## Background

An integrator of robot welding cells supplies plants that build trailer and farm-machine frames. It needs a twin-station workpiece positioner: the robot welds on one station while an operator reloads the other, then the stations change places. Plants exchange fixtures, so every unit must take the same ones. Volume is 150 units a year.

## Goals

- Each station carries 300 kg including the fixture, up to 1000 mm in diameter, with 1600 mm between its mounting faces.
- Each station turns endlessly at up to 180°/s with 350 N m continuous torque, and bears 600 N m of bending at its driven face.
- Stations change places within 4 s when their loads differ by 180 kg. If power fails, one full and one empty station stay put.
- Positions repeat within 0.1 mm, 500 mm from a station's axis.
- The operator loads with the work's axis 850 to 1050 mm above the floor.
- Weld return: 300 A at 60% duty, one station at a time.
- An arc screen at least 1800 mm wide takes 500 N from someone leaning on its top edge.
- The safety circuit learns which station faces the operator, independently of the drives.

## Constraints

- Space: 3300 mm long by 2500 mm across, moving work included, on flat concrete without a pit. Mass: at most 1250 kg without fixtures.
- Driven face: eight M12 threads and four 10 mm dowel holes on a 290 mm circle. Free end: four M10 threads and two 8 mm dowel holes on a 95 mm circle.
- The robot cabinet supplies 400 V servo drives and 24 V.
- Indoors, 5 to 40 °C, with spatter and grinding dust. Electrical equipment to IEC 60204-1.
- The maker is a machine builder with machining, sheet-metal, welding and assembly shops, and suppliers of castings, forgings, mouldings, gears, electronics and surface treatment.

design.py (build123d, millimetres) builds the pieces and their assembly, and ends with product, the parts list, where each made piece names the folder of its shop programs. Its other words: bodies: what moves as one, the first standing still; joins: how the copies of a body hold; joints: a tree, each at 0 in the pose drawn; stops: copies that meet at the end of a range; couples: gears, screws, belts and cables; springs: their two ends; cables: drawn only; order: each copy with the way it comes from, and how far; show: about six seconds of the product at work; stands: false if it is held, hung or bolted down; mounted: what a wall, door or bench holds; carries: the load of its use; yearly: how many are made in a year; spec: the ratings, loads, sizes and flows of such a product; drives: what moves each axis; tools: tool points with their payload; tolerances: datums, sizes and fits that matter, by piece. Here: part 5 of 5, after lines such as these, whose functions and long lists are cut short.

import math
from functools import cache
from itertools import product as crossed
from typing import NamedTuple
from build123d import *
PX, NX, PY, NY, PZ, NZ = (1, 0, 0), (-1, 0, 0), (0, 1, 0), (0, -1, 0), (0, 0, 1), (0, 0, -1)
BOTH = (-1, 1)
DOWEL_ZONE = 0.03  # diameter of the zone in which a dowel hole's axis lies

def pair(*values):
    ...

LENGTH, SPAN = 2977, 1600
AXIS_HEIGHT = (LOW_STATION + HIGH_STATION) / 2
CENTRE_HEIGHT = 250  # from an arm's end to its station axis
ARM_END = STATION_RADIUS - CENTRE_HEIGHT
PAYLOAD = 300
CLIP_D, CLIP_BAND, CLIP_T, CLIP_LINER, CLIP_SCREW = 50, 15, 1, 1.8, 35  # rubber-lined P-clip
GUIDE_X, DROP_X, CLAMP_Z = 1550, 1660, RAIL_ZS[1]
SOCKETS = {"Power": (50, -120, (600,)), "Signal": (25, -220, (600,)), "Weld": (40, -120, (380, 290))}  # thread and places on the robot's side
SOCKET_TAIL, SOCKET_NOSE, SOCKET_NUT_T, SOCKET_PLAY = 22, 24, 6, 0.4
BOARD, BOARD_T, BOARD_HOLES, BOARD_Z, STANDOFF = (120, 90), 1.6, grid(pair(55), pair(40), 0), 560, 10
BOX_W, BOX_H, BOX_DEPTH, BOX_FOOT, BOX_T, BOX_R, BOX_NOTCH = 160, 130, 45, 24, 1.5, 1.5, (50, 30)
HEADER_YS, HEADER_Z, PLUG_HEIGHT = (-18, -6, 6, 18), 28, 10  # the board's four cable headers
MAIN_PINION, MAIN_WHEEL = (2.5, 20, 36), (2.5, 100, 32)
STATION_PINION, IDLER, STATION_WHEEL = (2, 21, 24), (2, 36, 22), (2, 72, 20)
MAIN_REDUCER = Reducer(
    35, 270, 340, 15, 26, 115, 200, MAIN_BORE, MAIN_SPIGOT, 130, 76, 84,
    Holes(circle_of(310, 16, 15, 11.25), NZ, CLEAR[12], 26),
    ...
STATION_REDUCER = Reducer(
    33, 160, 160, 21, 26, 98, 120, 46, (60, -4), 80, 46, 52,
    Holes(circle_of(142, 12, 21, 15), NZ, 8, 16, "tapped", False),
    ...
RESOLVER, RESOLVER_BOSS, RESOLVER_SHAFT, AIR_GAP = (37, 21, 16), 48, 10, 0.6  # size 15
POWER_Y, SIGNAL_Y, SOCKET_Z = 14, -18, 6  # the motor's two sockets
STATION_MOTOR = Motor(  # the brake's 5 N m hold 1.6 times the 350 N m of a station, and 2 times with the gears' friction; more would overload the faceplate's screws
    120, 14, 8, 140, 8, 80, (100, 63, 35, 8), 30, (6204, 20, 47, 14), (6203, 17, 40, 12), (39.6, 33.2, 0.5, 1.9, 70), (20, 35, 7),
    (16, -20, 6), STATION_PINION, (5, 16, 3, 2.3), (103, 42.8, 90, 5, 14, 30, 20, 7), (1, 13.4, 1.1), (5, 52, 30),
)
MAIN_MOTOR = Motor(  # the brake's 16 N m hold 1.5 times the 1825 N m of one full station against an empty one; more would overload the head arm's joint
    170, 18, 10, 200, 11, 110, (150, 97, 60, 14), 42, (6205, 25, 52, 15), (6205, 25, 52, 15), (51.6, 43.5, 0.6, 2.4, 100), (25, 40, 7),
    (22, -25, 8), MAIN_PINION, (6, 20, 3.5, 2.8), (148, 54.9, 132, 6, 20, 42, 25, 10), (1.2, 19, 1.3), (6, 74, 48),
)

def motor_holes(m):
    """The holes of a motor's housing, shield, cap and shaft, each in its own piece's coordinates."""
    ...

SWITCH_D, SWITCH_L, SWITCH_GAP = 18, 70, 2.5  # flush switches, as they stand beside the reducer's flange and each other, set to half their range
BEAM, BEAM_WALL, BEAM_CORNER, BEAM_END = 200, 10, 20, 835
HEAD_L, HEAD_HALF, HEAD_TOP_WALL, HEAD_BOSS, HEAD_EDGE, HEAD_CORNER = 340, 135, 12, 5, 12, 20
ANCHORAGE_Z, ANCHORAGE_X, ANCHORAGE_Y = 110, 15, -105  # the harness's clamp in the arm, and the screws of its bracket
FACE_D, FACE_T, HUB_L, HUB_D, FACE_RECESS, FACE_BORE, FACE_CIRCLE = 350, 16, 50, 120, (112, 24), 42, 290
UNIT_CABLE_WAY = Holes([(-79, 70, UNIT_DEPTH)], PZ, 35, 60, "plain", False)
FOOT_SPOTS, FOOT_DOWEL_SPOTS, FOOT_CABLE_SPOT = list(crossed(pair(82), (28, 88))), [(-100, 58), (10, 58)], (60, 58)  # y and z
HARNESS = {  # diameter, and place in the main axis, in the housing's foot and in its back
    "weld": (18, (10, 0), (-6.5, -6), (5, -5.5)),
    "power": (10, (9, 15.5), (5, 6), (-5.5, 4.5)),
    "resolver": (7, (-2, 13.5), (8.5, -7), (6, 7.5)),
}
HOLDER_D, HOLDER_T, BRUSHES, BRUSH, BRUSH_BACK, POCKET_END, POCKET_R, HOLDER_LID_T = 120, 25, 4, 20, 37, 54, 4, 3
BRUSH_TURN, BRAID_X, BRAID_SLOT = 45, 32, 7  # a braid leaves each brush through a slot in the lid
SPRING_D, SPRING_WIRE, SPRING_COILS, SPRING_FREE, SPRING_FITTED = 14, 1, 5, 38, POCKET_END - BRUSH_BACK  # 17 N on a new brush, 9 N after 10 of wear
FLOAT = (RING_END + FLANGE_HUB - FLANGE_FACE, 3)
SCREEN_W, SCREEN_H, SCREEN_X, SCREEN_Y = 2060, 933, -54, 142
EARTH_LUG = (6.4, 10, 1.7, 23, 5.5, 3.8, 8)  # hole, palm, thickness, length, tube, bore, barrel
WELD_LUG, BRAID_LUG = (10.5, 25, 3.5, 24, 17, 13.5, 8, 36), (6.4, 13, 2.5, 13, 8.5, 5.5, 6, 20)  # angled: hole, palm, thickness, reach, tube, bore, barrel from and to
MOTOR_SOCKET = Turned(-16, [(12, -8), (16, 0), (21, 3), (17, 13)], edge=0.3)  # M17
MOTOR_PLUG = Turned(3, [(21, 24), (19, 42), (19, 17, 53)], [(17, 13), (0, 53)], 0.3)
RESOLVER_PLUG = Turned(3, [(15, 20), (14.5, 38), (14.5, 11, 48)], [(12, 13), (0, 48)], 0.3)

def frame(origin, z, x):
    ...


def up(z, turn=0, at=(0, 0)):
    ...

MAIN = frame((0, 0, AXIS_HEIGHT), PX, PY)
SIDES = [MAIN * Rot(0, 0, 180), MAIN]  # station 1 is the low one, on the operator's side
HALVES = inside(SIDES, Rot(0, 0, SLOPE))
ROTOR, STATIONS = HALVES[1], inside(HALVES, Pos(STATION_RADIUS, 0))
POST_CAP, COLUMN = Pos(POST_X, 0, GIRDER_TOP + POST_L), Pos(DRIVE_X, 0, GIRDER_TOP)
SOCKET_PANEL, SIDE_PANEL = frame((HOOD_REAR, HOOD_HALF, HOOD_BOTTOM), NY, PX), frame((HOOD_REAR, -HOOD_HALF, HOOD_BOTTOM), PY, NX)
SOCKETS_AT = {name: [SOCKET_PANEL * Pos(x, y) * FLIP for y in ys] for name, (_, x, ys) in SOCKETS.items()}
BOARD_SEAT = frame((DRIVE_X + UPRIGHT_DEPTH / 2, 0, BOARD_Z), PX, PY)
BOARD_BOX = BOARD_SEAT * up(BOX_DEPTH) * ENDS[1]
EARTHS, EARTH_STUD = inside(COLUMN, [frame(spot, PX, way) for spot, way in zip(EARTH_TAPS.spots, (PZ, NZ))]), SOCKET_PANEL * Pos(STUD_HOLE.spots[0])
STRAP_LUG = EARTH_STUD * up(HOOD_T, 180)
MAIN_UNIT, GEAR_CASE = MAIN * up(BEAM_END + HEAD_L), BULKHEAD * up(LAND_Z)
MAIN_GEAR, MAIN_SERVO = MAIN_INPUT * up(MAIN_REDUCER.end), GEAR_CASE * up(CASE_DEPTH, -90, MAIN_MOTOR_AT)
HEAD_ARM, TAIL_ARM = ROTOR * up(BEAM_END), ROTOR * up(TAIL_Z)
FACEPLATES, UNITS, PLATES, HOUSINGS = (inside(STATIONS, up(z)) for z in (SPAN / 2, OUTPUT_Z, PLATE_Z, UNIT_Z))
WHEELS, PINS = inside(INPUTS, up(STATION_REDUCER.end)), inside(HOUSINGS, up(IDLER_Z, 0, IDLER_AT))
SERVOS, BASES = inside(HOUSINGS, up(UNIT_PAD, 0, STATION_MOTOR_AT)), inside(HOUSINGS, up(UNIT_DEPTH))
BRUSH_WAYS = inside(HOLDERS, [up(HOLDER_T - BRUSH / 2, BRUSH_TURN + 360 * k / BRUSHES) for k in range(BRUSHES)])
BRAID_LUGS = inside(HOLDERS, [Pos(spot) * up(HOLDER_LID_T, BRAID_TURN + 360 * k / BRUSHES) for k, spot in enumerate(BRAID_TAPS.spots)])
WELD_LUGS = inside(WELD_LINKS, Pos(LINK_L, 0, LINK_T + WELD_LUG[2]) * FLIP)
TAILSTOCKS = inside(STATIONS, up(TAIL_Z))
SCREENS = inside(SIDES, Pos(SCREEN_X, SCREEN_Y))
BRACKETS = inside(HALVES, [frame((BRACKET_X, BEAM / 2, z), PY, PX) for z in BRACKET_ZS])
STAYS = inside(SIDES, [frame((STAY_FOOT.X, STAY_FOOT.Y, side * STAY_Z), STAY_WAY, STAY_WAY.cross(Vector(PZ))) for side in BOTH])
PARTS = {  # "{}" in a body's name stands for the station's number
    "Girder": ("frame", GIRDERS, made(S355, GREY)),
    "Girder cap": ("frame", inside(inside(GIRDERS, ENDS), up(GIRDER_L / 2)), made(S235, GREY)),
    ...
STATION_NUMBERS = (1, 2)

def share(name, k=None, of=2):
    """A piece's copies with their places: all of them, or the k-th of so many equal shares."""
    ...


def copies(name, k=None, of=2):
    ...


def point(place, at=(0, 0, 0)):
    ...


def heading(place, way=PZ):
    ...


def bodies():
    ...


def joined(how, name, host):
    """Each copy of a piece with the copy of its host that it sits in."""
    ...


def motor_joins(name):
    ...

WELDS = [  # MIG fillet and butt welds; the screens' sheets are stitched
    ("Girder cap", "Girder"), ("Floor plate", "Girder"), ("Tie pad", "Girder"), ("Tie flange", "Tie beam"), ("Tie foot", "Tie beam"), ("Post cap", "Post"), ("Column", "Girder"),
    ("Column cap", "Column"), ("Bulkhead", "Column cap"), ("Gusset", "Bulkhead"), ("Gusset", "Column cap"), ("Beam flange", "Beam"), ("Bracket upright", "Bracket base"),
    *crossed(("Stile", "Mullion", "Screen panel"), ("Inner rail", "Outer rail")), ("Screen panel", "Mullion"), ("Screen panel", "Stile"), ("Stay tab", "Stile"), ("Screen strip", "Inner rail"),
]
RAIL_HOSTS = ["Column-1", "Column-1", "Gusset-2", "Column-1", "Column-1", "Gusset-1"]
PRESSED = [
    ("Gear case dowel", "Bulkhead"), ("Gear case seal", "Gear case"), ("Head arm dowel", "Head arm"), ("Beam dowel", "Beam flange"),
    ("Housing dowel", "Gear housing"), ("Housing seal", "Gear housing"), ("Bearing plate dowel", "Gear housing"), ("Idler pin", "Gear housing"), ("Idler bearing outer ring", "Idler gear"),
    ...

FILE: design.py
JOINS = [
    *[join for guest, host in WELDS for join in joined("weld", guest, host)],
    *[[rail, host, "weld"] for rail, host in zip(copies("Hood rail"), RAIL_HOSTS)],
    ["Post-1", "Girder-2", "weld"], *[[f"Cable shelf-{n}", f"Hood rail-{rail}", "weld"] for n, rails in ((1, (3, 6)), (2, (2, 5))) for rail in rails],
    ["Clip insert-1", "Cable clip-2", "clamp"], ["Arm clip insert-1", "Arm clip-1", "clamp"],
    *[join for guest, host in PRESSED for join in joined("press", guest, host)],
    *[[clinch, panel, "press"] for name in ("Back clinch nut", "Lid clinch nut") for k, panel in ((1, "Socket panel-1"), (2, "Side panel-1")) for clinch in copies(name, k)],
    *joined("crimp", "Rail rivet nut", "Inner rail"),  # a rivet nut is pulled up into a fold behind the wall
    *motor_joins("Main"), *motor_joins("Station"),
]


def hinge(name, on, place, **more):
    return {"name": name, "type": "hinge", "on": on, "moves": name, "at": point(place), "axis": heading(place), **more}


def gear_couple(follows, drive, gears, between):
    return {"follows": follows, "drive": drive, "ratio": -gears[1][1] / gears[0][1], "between": between}


def reducer_couple(follows, drive, name, r, k):
    return {"follows": follows, "drive": drive, "ratio": -r.ratio, "between": [f"{name} reducer input-{k}", f"{name} reducer output-{k}"], "unit": True}


JOINTS = [{**hinge("rotor", "frame", MAIN_UNIT, range=[-181, 181]), "name": "interchange"}, hinge("main input", "frame", MAIN_GEAR), hinge("main motor", "frame", MAIN_SERVO)]
STOPS = []
COUPLES = [reducer_couple("main input", "interchange", "Main", MAIN_REDUCER, 1), gear_couple("main motor", "main input", (MAIN_PINION, MAIN_WHEEL), ["Main pinion-1", "Main wheel-1"])]
for k in STATION_NUMBERS:
    JOINTS += [hinge(f"{name} {k}", "rotor", places[k - 1]) for name, places in (("station", UNITS), ("input", WHEELS), ("idler", PINS), ("motor", SERVOS), ("spindle", TAILSTOCKS))]
    JOINTS += [{**hinge(f"float {k}", f"spindle {k}", TAILSTOCKS[k - 1], range=list(FLOAT)), "type": "slide"}]
    STOPS += [
        {"joint": f"float {k}", "at": FLOAT[0], "between": [f"Tail flange-{k}", f"Flange unit inner ring-{2 * k - 1}"]},
        {"joint": f"float {k}", "at": FLOAT[1], "between": [f"Tail spindle-{k}", f"Flange unit set screw-{2 * k - 1}"]},
    ]
    COUPLES += [
        reducer_couple(f"input {k}", f"station {k}", "Station", STATION_REDUCER, k),
        gear_couple(f"idler {k}", f"input {k}", (IDLER, STATION_WHEEL), [f"Idler gear-{k}", f"Station wheel-{k}"]),
        gear_couple(f"motor {k}", f"idler {k}", (STATION_PINION, IDLER), [f"Station pinion-{k}", f"Idler gear-{k}"]),
    ]


# ---- Order of assembly
def fit(name, way=PZ, travel=0, k=None, of=2, with_it=(), then=None):
    """Steps that bring a piece's copies in from the side `way` of their own axes; those that come the same way share a step.
    then gives, for a copy's place, the further moves that lead out of a hollow."""
    steps = {}
    for copy, place in share(name, k, of):
        steps.setdefault((tuple(heading(place, way)), *map(tuple, then(place) if then else ())), []).append(copy)
    ways = {moves: {"path": [[travel * v for v in moves[0]], *map(list, moves[1:])]} if then else {"from": list(moves[0]), "travel": travel} for moves in steps}
    return [{"put": put + [copy.replace(name, other) for other in with_it for copy in put], **ways[moves]} for moves, put in steps.items()]


def screw_in(name, k=None, of=2, then=None):
    size = PARTS[name][2]["bought"].split()[1]
    return fit(name, PZ, int(size.split("x")[1]) + 2, k, of, then=then)


def move(place, x=0, y=0, z=0):
    return [round(v, 3) + 0 for v in (place * Pos(x, y, z)).position - place.position]


def off_the_beam(place):
    return [move(ROTOR, x=math.copysign(BEAM, (ROTOR.inverse() * place).position.X)), move(ROTOR, y=ARM_END)]


def through_the_hatch(place):
    x, y, z = (HEAD_ARM.inverse() * place).position
    return [move(ROTOR, x=-x / 2, z=HEAD_L / 2 - z), move(ROTOR, y=math.copysign(BEAM, y))]


def off_the_screen(place):
    return [move(MAIN, x=math.copysign(ARM_END, y := (MAIN.inverse() * place).position.Y), y=math.copysign(SCREEN_H, y))]


def first(name, k=1, with_it=()):
    return [{"put": [f"{other}-{k}" for other in (name, *with_it)]}]


def group(name, steps):
    return [{"group": name, "steps": steps}]


def bring(name, place, way, travel):
    return [{"put": [f"@{name}"], "from": heading(place, way), "travel": travel}]


def build_motor(name, k, of, at):
    """The stator goes into the heated housing. The shaft is pressed into the front bearing while a sleeve backs its inner ring through the seal's seat."""

    def step(part, way, travel, *with_it):
        return fit(f"{name} {part}", way, travel, k, of, [f"{name} {other}" for other in with_it])

    shaft_group, cap_group = f"{name} motor shaft {k}", f"{name} motor cap {k}"
    return group(shaft_group, [
        *first(f"{name} motor shaft", k), *step("motor rotor", PZ, 200), *step("rear bearing inner ring", PZ, 130, "rear bearing outer ring"),
    ]) + group(cap_group, [
        *first(f"{name} motor cap", k), *step("resolver stator", NZ, 100), *step("motor socket", PZ, 20), *step("resolver socket", PZ, 20),
    ]) + group(f"{name} motor {k}", [
        *first(f"{name} motor housing", k), *step("motor stator", PZ, 130, "motor windings"), *screw_in(f"{name} stator screw", k, of),
        *step("front bearing outer ring", PZ, 130, "front bearing inner ring"), *bring(shaft_group, at, PZ, 200), *step("motor seal", PZ, 70),
        *step("preload spring", PZ, 120), *step("motor shield", PZ, 120), *step("shield dowel", PZ, 30),
        *step("brake key", PZ, 8), *step("brake body", PZ, 90, "brake disc"), *screw_in(f"{name} brake screw", k, of), *step("brake circlip", PZ, 70),
        *step("resolver rotor", PZ, 20), *bring(cap_group, at, PZ, 90), *screw_in(f"{name} motor tie screw", k, of),
        *step("pinion key", PZ, 8), *step("pinion", NZ, 45), *step("pinion washer", PZ, 5), *screw_in(f"{name} pinion screw", k, of),
    ])


def build_girder(k):
    return [*first("Girder", k), *fit("Girder cap", PZ, 20, k), *fit("Floor plate", NZ, 20, k), *fit("Tie pad", PZ, 30, k)]


def idler_bearing(n):
    return fit("Idler bearing outer ring", NZ, 15, n, 4, ["Idler bearing inner ring"])


def build_rotary_unit(k):
    at = STATIONS[k - 1]
    return [
        *build_motor("Station", k, 2, SERVOS[k - 1]),
        *group(f"idler {k}", [*first("Idler gear", k), *idler_bearing(2 * k - 1), *fit("Idler spacer", PZ, 15, k), *idler_bearing(2 * k)]),
        *group(f"reducer {k}", [
            *first("Bearing plate", k), *fit("Bearing plate O-ring", PZ, 10, k), *fit("Station reducer case", PZ, 40, k, with_it=["Station reducer output", "Station reducer input"]), *screw_in("Station reducer screw", k),
            *fit("Station wheel", PZ, 10, k), *screw_in("Station wheel screw", k),
        ]),
        *group(f"faceplate {k}", [
            *first("Faceplate", k), *fit("Dowel bush", PZ, 20, k), *fit("Faceplate dowel", NZ, 18, k), *fit("Current tube", NZ, 250, k), *fit("Seal track", PZ, 65, k),
            *fit("Tube O-ring", PZ, 210, k), *fit("Insulating disc", PZ, 210, k), *fit("Disc O-ring", PZ, 210, k), *fit("Insulating cup", PZ, 30, k), *fit("Insulating sleeve", PZ, 55, k),
        ]),
        *group(f"weld link {k}", [*first("Weld link", k), *fit("Weld lug", NZ, 10, k), *screw_in("Weld lug screw", k), *fit("Weld lug nut", PZ, 15, k)]),
        *group(f"rotary unit {k}", [
            *first("Gear housing", k), *fit("Idler pin", PZ, 50, k), *bring(f"idler {k}", at, NZ, 110), *fit("Idler circlip", PZ, 80, k),
            *fit("Bearing plate dowel", PZ, 15, k), *fit("Housing dowel", PZ, 18, k), *fit("Housing cord", NZ, 20, k), *bring(f"reducer {k}", at, NZ, 110), *screw_in("Bearing plate screw", k),
            *bring(f"faceplate {k}", at, NZ, 210), *fit("Clamp ring", NZ, 20, k), *screw_in("Faceplate screw", k), *fit("Housing seal", NZ, 60, k),
            *fit("Housing plug ring", PZ, 30, k), *fit("Housing plug", PZ, 40, k), *fit("Duct grommet", NX, 20, k),
            *fit("Collector base", PZ, 180, k), *fit("Collector base washer", PZ, 15, k), *screw_in("Collector base screw", k), *fit("Brush holder", PZ, 160, k), *fit("Carbon brush", PZ, 25, k), *fit("Brush spring", PY, 25, k),
            *fit("Holder lid", PZ, 130, k), *screw_in("Holder screw", k), *fit("Braid lug", PZ, 20, k), *screw_in("Braid lug screw", k),
            *fit("Station motor O-ring", PZ, 10, k), *bring(f"Station motor {k}", at, PZ, 60), *screw_in("Station motor screw", k),
        ]),
    ]


def build_tailstock(k):
    return [
        *group(f"spindle {k}", [*first("Tail spindle", k), *fit("Tail flange", PZ, 35, k)]),
        *group(f"tailstock {k}", [
            *first("Tailstock", k), *fit("Flange unit", PZ, 12, k, with_it=["Flange unit inner ring"]), *screw_in("Flange unit screw", k),
            *bring(f"spindle {k}", TAILSTOCKS[k - 1], PZ, 200), *fit("Flange unit set screw", PZ, 12, k), *fit("Tailstock plug", PZ, 15, k), *fit("Tailstock sleeve", PZ, 35, k),
            *fit("Tailstock bush", PZ, 20, k),
        ]),
    ]


def fit_station(k):
    at = STATIONS[k - 1]
    return [
        *bring(f"rotary unit {k}", at, PX, 30), *screw_in("Housing screw", k, then=through_the_hatch),
        *fit("Station motor plug", PZ, 15, k), *fit("Station resolver plug", PZ, 15, k), *bring(f"weld link {k}", at, PZ, 45), *screw_in("Weld link screw", k),
        *fit("Collector cover", PZ, 175, k), *screw_in("Collector cover screw", k),
        *fit("Tailstock dowel", NZ, 20, k), *fit("Insulating shim", PZ, 20, k), *bring(f"tailstock {k}", at, PX, 20), *fit("Tailstock washer", PZ, 10, k), *screw_in("Tailstock screw", k),
    ]


def build_screen(k):
    """The frame is closed round its sheets, so that its welds take up what saw and laser stray."""
    return group(f"screen {k}", [
        *first("Inner rail", k), *fit("Mullion", PZ, 20, k), *fit("Screen panel", PZ, 30, k), *fit("Outer rail", NY, 20, k), *fit("Stile", NY, 50, k),
        *fit("Stay tab", PX, 10, k), *fit("Screen strip", PX, 10, k), *fit("Rail rivet nut", PZ, 20, k),
    ])


def build_stay(n):
    return group(f"stay {n}", [*first("Stay", n), *fit("Stay lock nut", PZ, 10, n, 4), *fit("Stay eye", NZ, 30, n, 4)])


ORDER = [  # every screw without a lock nut goes in with threadlocker, and the three gear baths are filled with grease last
    *group("column head", [*first("Column"), *fit("Column cap", PZ, 20), *fit("Bulkhead", PY, 20), *fit("Gusset", PY, 450)]),  # all welded before the bulkhead is machined
    *group("drive stand", [*build_girder(1), *bring("column head", COLUMN, PZ, 20), *fit("Hood rail", PZ, 20), *fit("Cable shelf", PZ, 20)]),
    *group("post stand", [*build_girder(2), *fit("Post", PZ, 20), *fit("Post cap", PZ, 20)]),
    *group("tie", [*first("Tie beam"), *fit("Tie flange", NZ, 20), *fit("Tie foot", PX, 20)]),
    *group("beam", [*first("Beam"), *fit("Beam flange", PZ, 20)]),
    *build_screen(1), *build_screen(2),
    *[step for n in range(1, len(BRACKETS) + 1) for step in group(f"bracket {n}", first("Bracket base", n) + fit("Bracket upright", PZ, 10, n, len(BRACKETS)))],
    *build_motor("Main", 1, 1, MAIN_SERVO), *build_rotary_unit(1), *build_rotary_unit(2), *build_tailstock(1), *build_tailstock(2),
    *group("head arm", [*first("Head arm"), *fit("Head arm dowel", NZ, 18), *fit("Switch flag", PZ, 20), *screw_in("Switch flag screw"), *fit("Port cover", PZ, 10), *screw_in("Port cover screw")]),
    *group("tail arm", [*first("Tail arm"), *fit("Stub shaft", PZ, 15), *screw_in("Stub shaft screw"), *fit("Tail arm plug", PZ, 15)]),
    *[step for n in range(1, len(STAYS) + 1) for step in build_stay(n)],
    *group("socket panel", [
        *first("Socket panel"), *fit("Back clinch nut", PZ, 10, 1), *fit("Lid clinch nut", PZ, 10, 1), *fit("Earth stud", NZ, 15), *fit("Strap lug", PZ, 15), *fit("Earth nut", PZ, 15),
        *[step for name in SOCKETS for step in fit(f"{name} socket", PZ, 30) + fit(f"{name} socket nut", PZ, 30)],
    ]),
    *group("side panel", [*first("Side panel"), *fit("Back clinch nut", PZ, 10, 2), *fit("Lid clinch nut", PZ, 10, 2)]),
    *group("board box", [*first("Board box"), *fit("Box grommet", PZ, 40)]),
    *group("gear case", [*first("Gear case"), *fit("Gear case cord", NZ, 10), *fit("Gear case plug ring", PZ, 10), *fit("Gear case plug", PZ, 15)]),
    {"put": ["@drive stand"]},
    *fit("Main reducer O-ring", PZ, 10), *fit("Main reducer case", NZ, 100, with_it=["Main reducer output", "Main reducer input"]), *screw_in("Main reducer screw"),
    *fit("Main wheel", PZ, 100), *fit("Main wheel screw", PZ, 60, then=lambda _: [move(MAIN, y=ARM_END)]), *fit("Gear case dowel", PZ, 15), *bring("gear case", GEAR_CASE, PZ, 150), *screw_in("Gear case screw"),
    *fit("Cable tube O-ring", PZ, 10), *fit("Cable tube", NZ, 210), *screw_in("Cable tube screw"),
    *fit("Gear case seal", NZ, 30), *fit("Main motor O-ring", PZ, 10), *bring("Main motor 1", MAIN, PZ, 80), *screw_in("Main motor screw"),
    *fit("Station switch", NZ, 50), *fit("Switch nut", PZ, 35), *bring("head arm", MAIN, NZ, 40), *screw_in("Head arm screw"),
    *fit("Harness bracket", PY, 80, then=lambda _: [move(ROTOR, y=ARM_END)]), *screw_in("Harness bracket screw"),
    *bring("beam", MAIN, NZ, 30), *fit("Beam dowel", NZ, 40, 1, then=off_the_beam), *screw_in("Beam screw", 1, then=off_the_beam),
    *bring("tail arm", MAIN, NZ, 30), *fit("Beam dowel", NZ, 40, 2, then=off_the_beam), *screw_in("Beam screw", 2, then=off_the_beam),
    *bring("tie", MAIN, NZ, 30), *screw_in("Tie screw", 1), *bring("post stand", MAIN, NZ, 200), *screw_in("Tie screw", 2),
    *screw_in("Levelling screw"), *screw_in("Tie levelling screw"), *fit("Pillow shim", NX, 130),
    *fit("Pillow block", NZ, 160, with_it=["Pillow block inner ring"]), *fit("Pillow block washer", PZ, 10), *screw_in("Pillow block screw"), *fit("Pillow block set screw", PZ, 12), *fit("Lifting eye", PZ, 30),
    *fit_station(1), *fit_station(2), *fit("Arm clip", PZ, 200), *fit("Arm clip insert", PZ, 20, then=through_the_hatch), *screw_in("Arm clip screw", then=lambda _: [move(ROTOR, y=BEAM)]),
    *fit("Arm cover", PZ, 10), *screw_in("Arm cover screw"),
    *fit("Main motor plug", PZ, 15), *fit("Main resolver plug", PZ, 15), *fit("Cable clip", PZ, 10), *fit("Clip insert", PZ, 20), *screw_in("Cable clip screw"), *fit("Earth lug", PZ, 10), *screw_in("Earth screw"),
    *fit("Standoff", PZ, 10), *fit("Measurement board", PZ, 10), *screw_in("Board screw"), *bring("board box", BOARD_BOX, NZ, 50), *screw_in("Board box screw"),
    *bring("socket panel", SOCKET_PANEL, NZ, 50), *bring("side panel", SIDE_PANEL, NZ, 50), *screw_in("Hood screw"),
    *fit("Back panel", PZ, 10), *screw_in("Back panel screw"), *fit("Hood lid", PZ, 10), *screw_in("Lid screw"),
    *[step for n, at in enumerate(BRACKETS, 1) for step in bring(f"bracket {n}", at, PZ, 10)], *screw_in("Bracket screw"), *fit("Stay lug", PY, 10), *screw_in("Stay lug screw"),
    *[step for k in STATION_NUMBERS for step in bring(f"screen {k}", SCREENS[k - 1], PY, 60)], *screw_in("Screen screw"),
    *[step for n, at in enumerate(STAYS, 1) for step in bring(f"stay {n}", at, PX, 60)], *screw_in("Stay pin", then=off_the_screen), *fit("Stay pin nut", PZ, 18, then=off_the_screen),
]

# ---- Cables
# Supply rails, all from the robot controller's cabinet, whose stop button opens the drives' contactors and drops the brakes:
#   400 V three-phase, Power socket: main motor 10 A (1.5 mm2), each station motor 3 A (5 A peak, 1 mm2); one drive each in the cabinet, limited to 10 and 5 A to spare the joints.
#   24 V brakes, Power socket, a pair in each motor cable: main 1.7 A, stations 1 A each.
#   Earth: Power socket to its own lug on the column, a strap from there to the socket panel, and a core in each motor cable to that socket's shell.
#   24 V logic, 0.1 A (fused 0.75 A), Signal socket: the measurement board, which makes its own 5 V, and both station switches, on two safety channels.
#   1.5 V 10 kHz from the board, 11 mA each: three resolvers. A fourth pair in each resolver cable leads to the PTC in that motor's winding.
#     The board answers on RS-485 through the Signal socket. Without the 24 V it runs on its 3 V cell, and goes on counting the motors' turns.
#   Weld return, 300 A at 60% duty, on one station at a time: faceplate, current tube, four brushes with 16 mm2 braids, holder, link, 95 mm2 cable,
#     and a Weld socket for each station. Bundled and at 40 C, that cable bears 305 A at this duty, and gives off 13 W a metre.
# The six cables through the main axis are torsion-rated, and twist half a turn each way over the 1 m between the clamps in the pedestal and in the head arm.
WORLD, LUG_MOUTH, DUCT_BEND = Location(), (EARTH_LUG[3] - EARTH_LUG[1] / 2, 0, EARTH_LUG[4] / 2), 64


def run(body, place, *spots):
    return [[body, point(place, spot[:3]), heading(place, spot[3])] for spot in spots]


def cable(d, finish, *runs):
    return {"d": d, "finish": f"{finish} rubber", "through": [spot for part in runs for spot in part]}


def from_socket(name, x, y, n=0):
    return run("frame", SOCKETS_AT[name][n], (x, y, -SOCKET_TAIL, NZ))


def from_header(n):
    return run("frame", BOARD_SEAT, *[(HEADER_YS[n], y, STANDOFF + BOARD_T + PLUG_HEIGHT, PY) for y in (HEADER_Z, BOX_H / 2 + 20)])


def into_plug(body, name, plug, n=0):
    return run(body, PARTS[name][1][n], (0, 0, plug.outside[-1][-1], NZ))


def station_cable(kind, k):
    """From a socket or the board through the pedestal's clamp, the guide and the main axis to the arm's clamp, and on through the duct into the collector cover."""
    d, (x, y), (across, along), (way_x, way_y) = HARNESS[kind]
    side, foot_y, foot_z = 2 * k - 3, FOOT_CABLE_SPOT[0] + across, FOOT_CABLE_SPOT[1] + along
    drop, way_x, way_y = (DROP_X + side * y, side * x), UNIT_CABLE_WAY.spots[0][0] + way_x, UNIT_CABLE_WAY.spots[0][1] + way_y
    start = {
        "weld": from_socket("Weld", 0, 0, 2 - k) + run("frame", WORLD, (*drop, 580 + side * 45, PZ)),
        "power": from_socket("Power", side * 12, -8) + run("frame", WORLD, *[[(1570, 45, 690, NY), (1610, drop[1], 695, (1, -0.2, 0.3))], [(drop[0], 70, 700, NY)]][k - 1]),
        "resolver": from_header(4 - 2 * k) + run("frame", WORLD, *[[(1470, 4, 725, PX), (1600, drop[1], 725, PX)], [(1480, -60, 700, PX), (1635, -85, 700, PX), (drop[0], -45, 715, (0, 1, 0.6))]][k - 1]),
    }[kind]
    pedestal = run("frame", WORLD, *[(*drop, z, PZ) for z in (CLAMP_Z - CLIP_BAND, AXIS_HEIGHT - 100)]) + run("frame", SIDES[k - 1], *[(x, y, GUIDE_X - z, NZ) for z in pair(10)])
    arm = run("rotor", HALVES[k - 1], *[(x, y, BEAM_END + ANCHORAGE_Z - z, NZ) for z in pair(8)], (78, 22 + across, 879 + along, (1, 0.25, 0)))
    duct = run(
        "rotor", HOUSINGS[k - 1], *[(at - CENTRE_HEIGHT, foot_y, foot_z, PX) for at in (-45, 35)],
        (way_x - DUCT_BEND, way_y, foot_z, PX), (way_x, way_y, foot_z + DUCT_BEND, PZ),
    )
    end = {
        "weld": run("rotor", WELD_LUGS[k - 1], (WELD_LUG[3], 0, WELD_LUG[-1], NZ)),
        "power": run("rotor", BASES[k - 1], (way_x + 1, way_y - 1, 62, PZ), (-52, 57, 130, (0.82, -0.25, 0.52)), (-10, 16, 147, NY)) + into_plug("rotor", "Station motor plug", MOTOR_PLUG, k - 1),
        "resolver": run("rotor", BASES[k - 1], (way_x, way_y - 1, 62, PZ), (-36, 69, 138, (0.88, -0.3, 0.34)), (5, 0, 148, NY)) + into_plug("rotor", "Station resolver plug", RESOLVER_PLUG, k - 1),
    }[kind]
    return cable(d, {"weld": "black", "power": "orange", "resolver": "blue"}[kind], start, pedestal, arm, duct, end)


def motor_leads(body, at, m):
    """Phases and brake to the power socket in the cap, the winding's PTC and the resolver to the other."""
    r, outside, socket, face = m.stator[0] / 2 - 3.5, m.room / 2 + 1.5, m.resolver_z + SOCKET_Z, m.resolver_z - 1.6
    (x, y), tail = m.lead_spot(outside), m.side / 2 + MOTOR_SOCKET.start

    def from_winding(aside):
        spots = [(*m.lead_spot(r - 1), m.stack_z + sum(m.stator[2:]), PZ), (*m.lead_spot(r + 2), m.shield_z + 2, (0.35, 0, 1)), (x, y, m.brake_z + 8, PZ), (x, y, m.resolver_z - 12, PZ)]
        return run(body, at * Pos(0, aside), *spots)

    return [
        cable(3, "black", from_winding(0), run(body, at, (x - 3, y, socket - 6, PZ))),
        cable(2, "red", run(body, at, (x - 2, y + 2.7, m.brake_z + m.brake[1] / 2, PZ), (x - 2, y + 2.7, m.resolver_z - 8, PZ), (x - 4.5, y + 2.7, socket - 5, PZ))),
        cable(1.5, "white", from_winding(-2.4), run(body, at, (tail + 4, 0, socket - 4, (-0.2, -1, 0.6)), (tail + 3, SIGNAL_Y + 6, socket, NY))),
        cable(3, "blue", run(body, at, (14, -5, face, (1, -0.3, 0)), (RESOLVER_BOSS / 2 + 2, -9, face, (1, -0.4, 0)), (tail, SIGNAL_Y, socket, PX))),
    ]


def braid(brush, lug):
    """A bare loop, which lets the brush follow its wear."""
    x, top = BRAID_LUG[3], BRAID_LUG[-1]
    rise, fall = (brush * Pos(BRAID_X, 0, BRUSH / 2 + HOLDER_LID_T + top)).position, (lug * Pos(x, 0, top)).position
    crest = frame((rise + fall) / 2, heading(lug), fall - rise) * up((fall - rise).length / 2)
    ends = run("rotor", brush, *[(BRAID_X, 0, BRUSH / 2 + z, PZ) for z in (-0.1, HOLDER_LID_T + top)]), run("rotor", lug, (x, 0, top, NZ))
    return {"d": 5, "finish": "copper", "through": ends[0] + run("rotor", crest, (0, 0, 0, PX)) + ends[1]}

CABLES = [
    *[station_cable(kind, k) for k in STATION_NUMBERS for kind in HARNESS],
    cable(12, "orange", from_socket("Power", 0, -8) + run("frame", WORLD, (1573, 60, 738, (-0.1, -0.6, 0.8))), into_plug("frame", "Main motor plug", MOTOR_PLUG)),
    cable(7, "blue", from_header(1), run("frame", WORLD, (1470, -12, 760, (1, 0, 0.4))), into_plug("frame", "Main resolver plug", RESOLVER_PLUG)),
    cable(7, "grey", from_header(3), run("frame", WORLD, (1440, 65, 700, (0.7, 0.7, 0))), run("frame", SOCKETS_AT["Signal"][0], (-4, 0, -SOCKET_TAIL, PZ))),
    cable(5, "green", from_socket("Power", 0, 12), run("frame", WORLD, (1525, 112, 680, (-1, -0.1, 0.4))), run("frame", EARTHS[0], (65, 0, 25, (-1, 0, -0.8)), (*LUG_MOUTH, NX))),
    cable(5, "green", run("frame", EARTHS[1], (*LUG_MOUTH, PX), (70, 0, 35, (0.5, 0, 1))), run("frame", STRAP_LUG, (*LUG_MOUTH, NX))),
    *map(braid, BRUSH_WAYS, BRAID_LUGS),
    *[
        cable(5, "grey", from_socket("Signal", 4, side * 4), run("frame", WORLD, (1490, -40, 655 - side * 4, NY), (1450 - side * 8, -148, 820, PZ)), run("frame", place, (0, 0, SWITCH_L + 90, NZ), (0, 0, SWITCH_L, NZ)))
        for side, place in zip(BOTH, PARTS["Station switch"][1])
    ],
    *motor_leads("frame", MAIN_SERVO, MAIN_MOTOR), *[lead for at in SERVOS for lead in motor_leads("rotor", at, STATION_MOTOR)],
]


def close_positions(holes):
    return {"features": [{"at": [round(v, 3) for v in Vector(spot) - Vector(holes.out) * holes.depth / 2], "d": holes.d, "position": DOWEL_ZONE} for spot in holes.spots]}


TOLERANCES = {  # each set of dowel holes is drilled and reamed in one set-up
    f"{name} motor {part}": close_positions(motor_holes(m)[f"{part} dowels"]) for name, m in (("Main", MAIN_MOTOR), ("Station", STATION_MOTOR)) for part in ("housing", "shield", "cap")
}

product = {
    "name": "Twin-station Ferris-wheel welding positioner, 300 kg",
    "yearly": 150,
    "pieces": {name: entry if "bought" in entry else {"folder": name.lower().replace(" ", "_"), **entry} for name, (_, _, entry) in PARTS.items()},
    "bodies": bodies(),
    "joins": JOINS,
    "joints": JOINTS,
    "stops": STOPS,
    "couples": COUPLES,
    "springs": [{"copy": copy, "from": ["rotor", point(place)], "to": ["rotor", point(place, (0, 0, SPRING_FITTED))]} for copy, place in share("Brush spring")],
    "drives": [  # motor torque x ratio x 0.8, and the reducers' own limits
        {"joint": "interchange", "by": ["Main motor stator-1", "Main motor rotor-1"], "rated": 2100, "peak": 4400, "speed": 110, "brake": True},
        *[{"joint": f"station {k}", "by": [f"Station motor stator-{k}", f"Station motor rotor-{k}"], "rated": 350, "peak": 900, "speed": 180, "brake": True} for k in STATION_NUMBERS],
    ],
    "tools": [{"on": copy, "at": point(place), "payload_kg": PAYLOAD} for copy, place in share("Faceplate")],
    "carries": [{"on": [f"Faceplate-{k}", f"Tail flange-{k}"], "newtons": round(9.81 * PAYLOAD)} for k in STATION_NUMBERS],
    "tolerances": TOLERANCES,
    "cables": CABLES,
    "order": ORDER,
    "show": [
        {"move": {"station 2": 180, "spindle 2": 180}, "seconds": 1.2},
        {"move": {"interchange": 180, "station 1": -180, "spindle 1": -180, "station 2": 0, "spindle 2": 0}, "seconds": 3.2},
        {"move": {"station 1": 90, "spindle 1": 90}, "seconds": 1.6},
    ],
    "stands": False,
    "mounted": copies("Floor plate") + copies("Tie foot"),
    "spec": {
        "size": [LENGTH, None, None],
        "grams": 1100000,
        "volts": 400,
        "loads": [  # the rated torque of a station, the rated unbalance, and someone who leans on a screen
            *[{"joint": f"station {k}", "newton_metres": 350} for k in STATION_NUMBERS],
            {"joint": "interchange", "newton_metres": 1095},
            {"on": "Outer rail-2", "newtons": 500, "way": list(PY)},
        ],
        "mates": [[f"Faceplate-{k}", f"PCD {FACE_CIRCLE}"] for k in STATION_NUMBERS],
    },
}
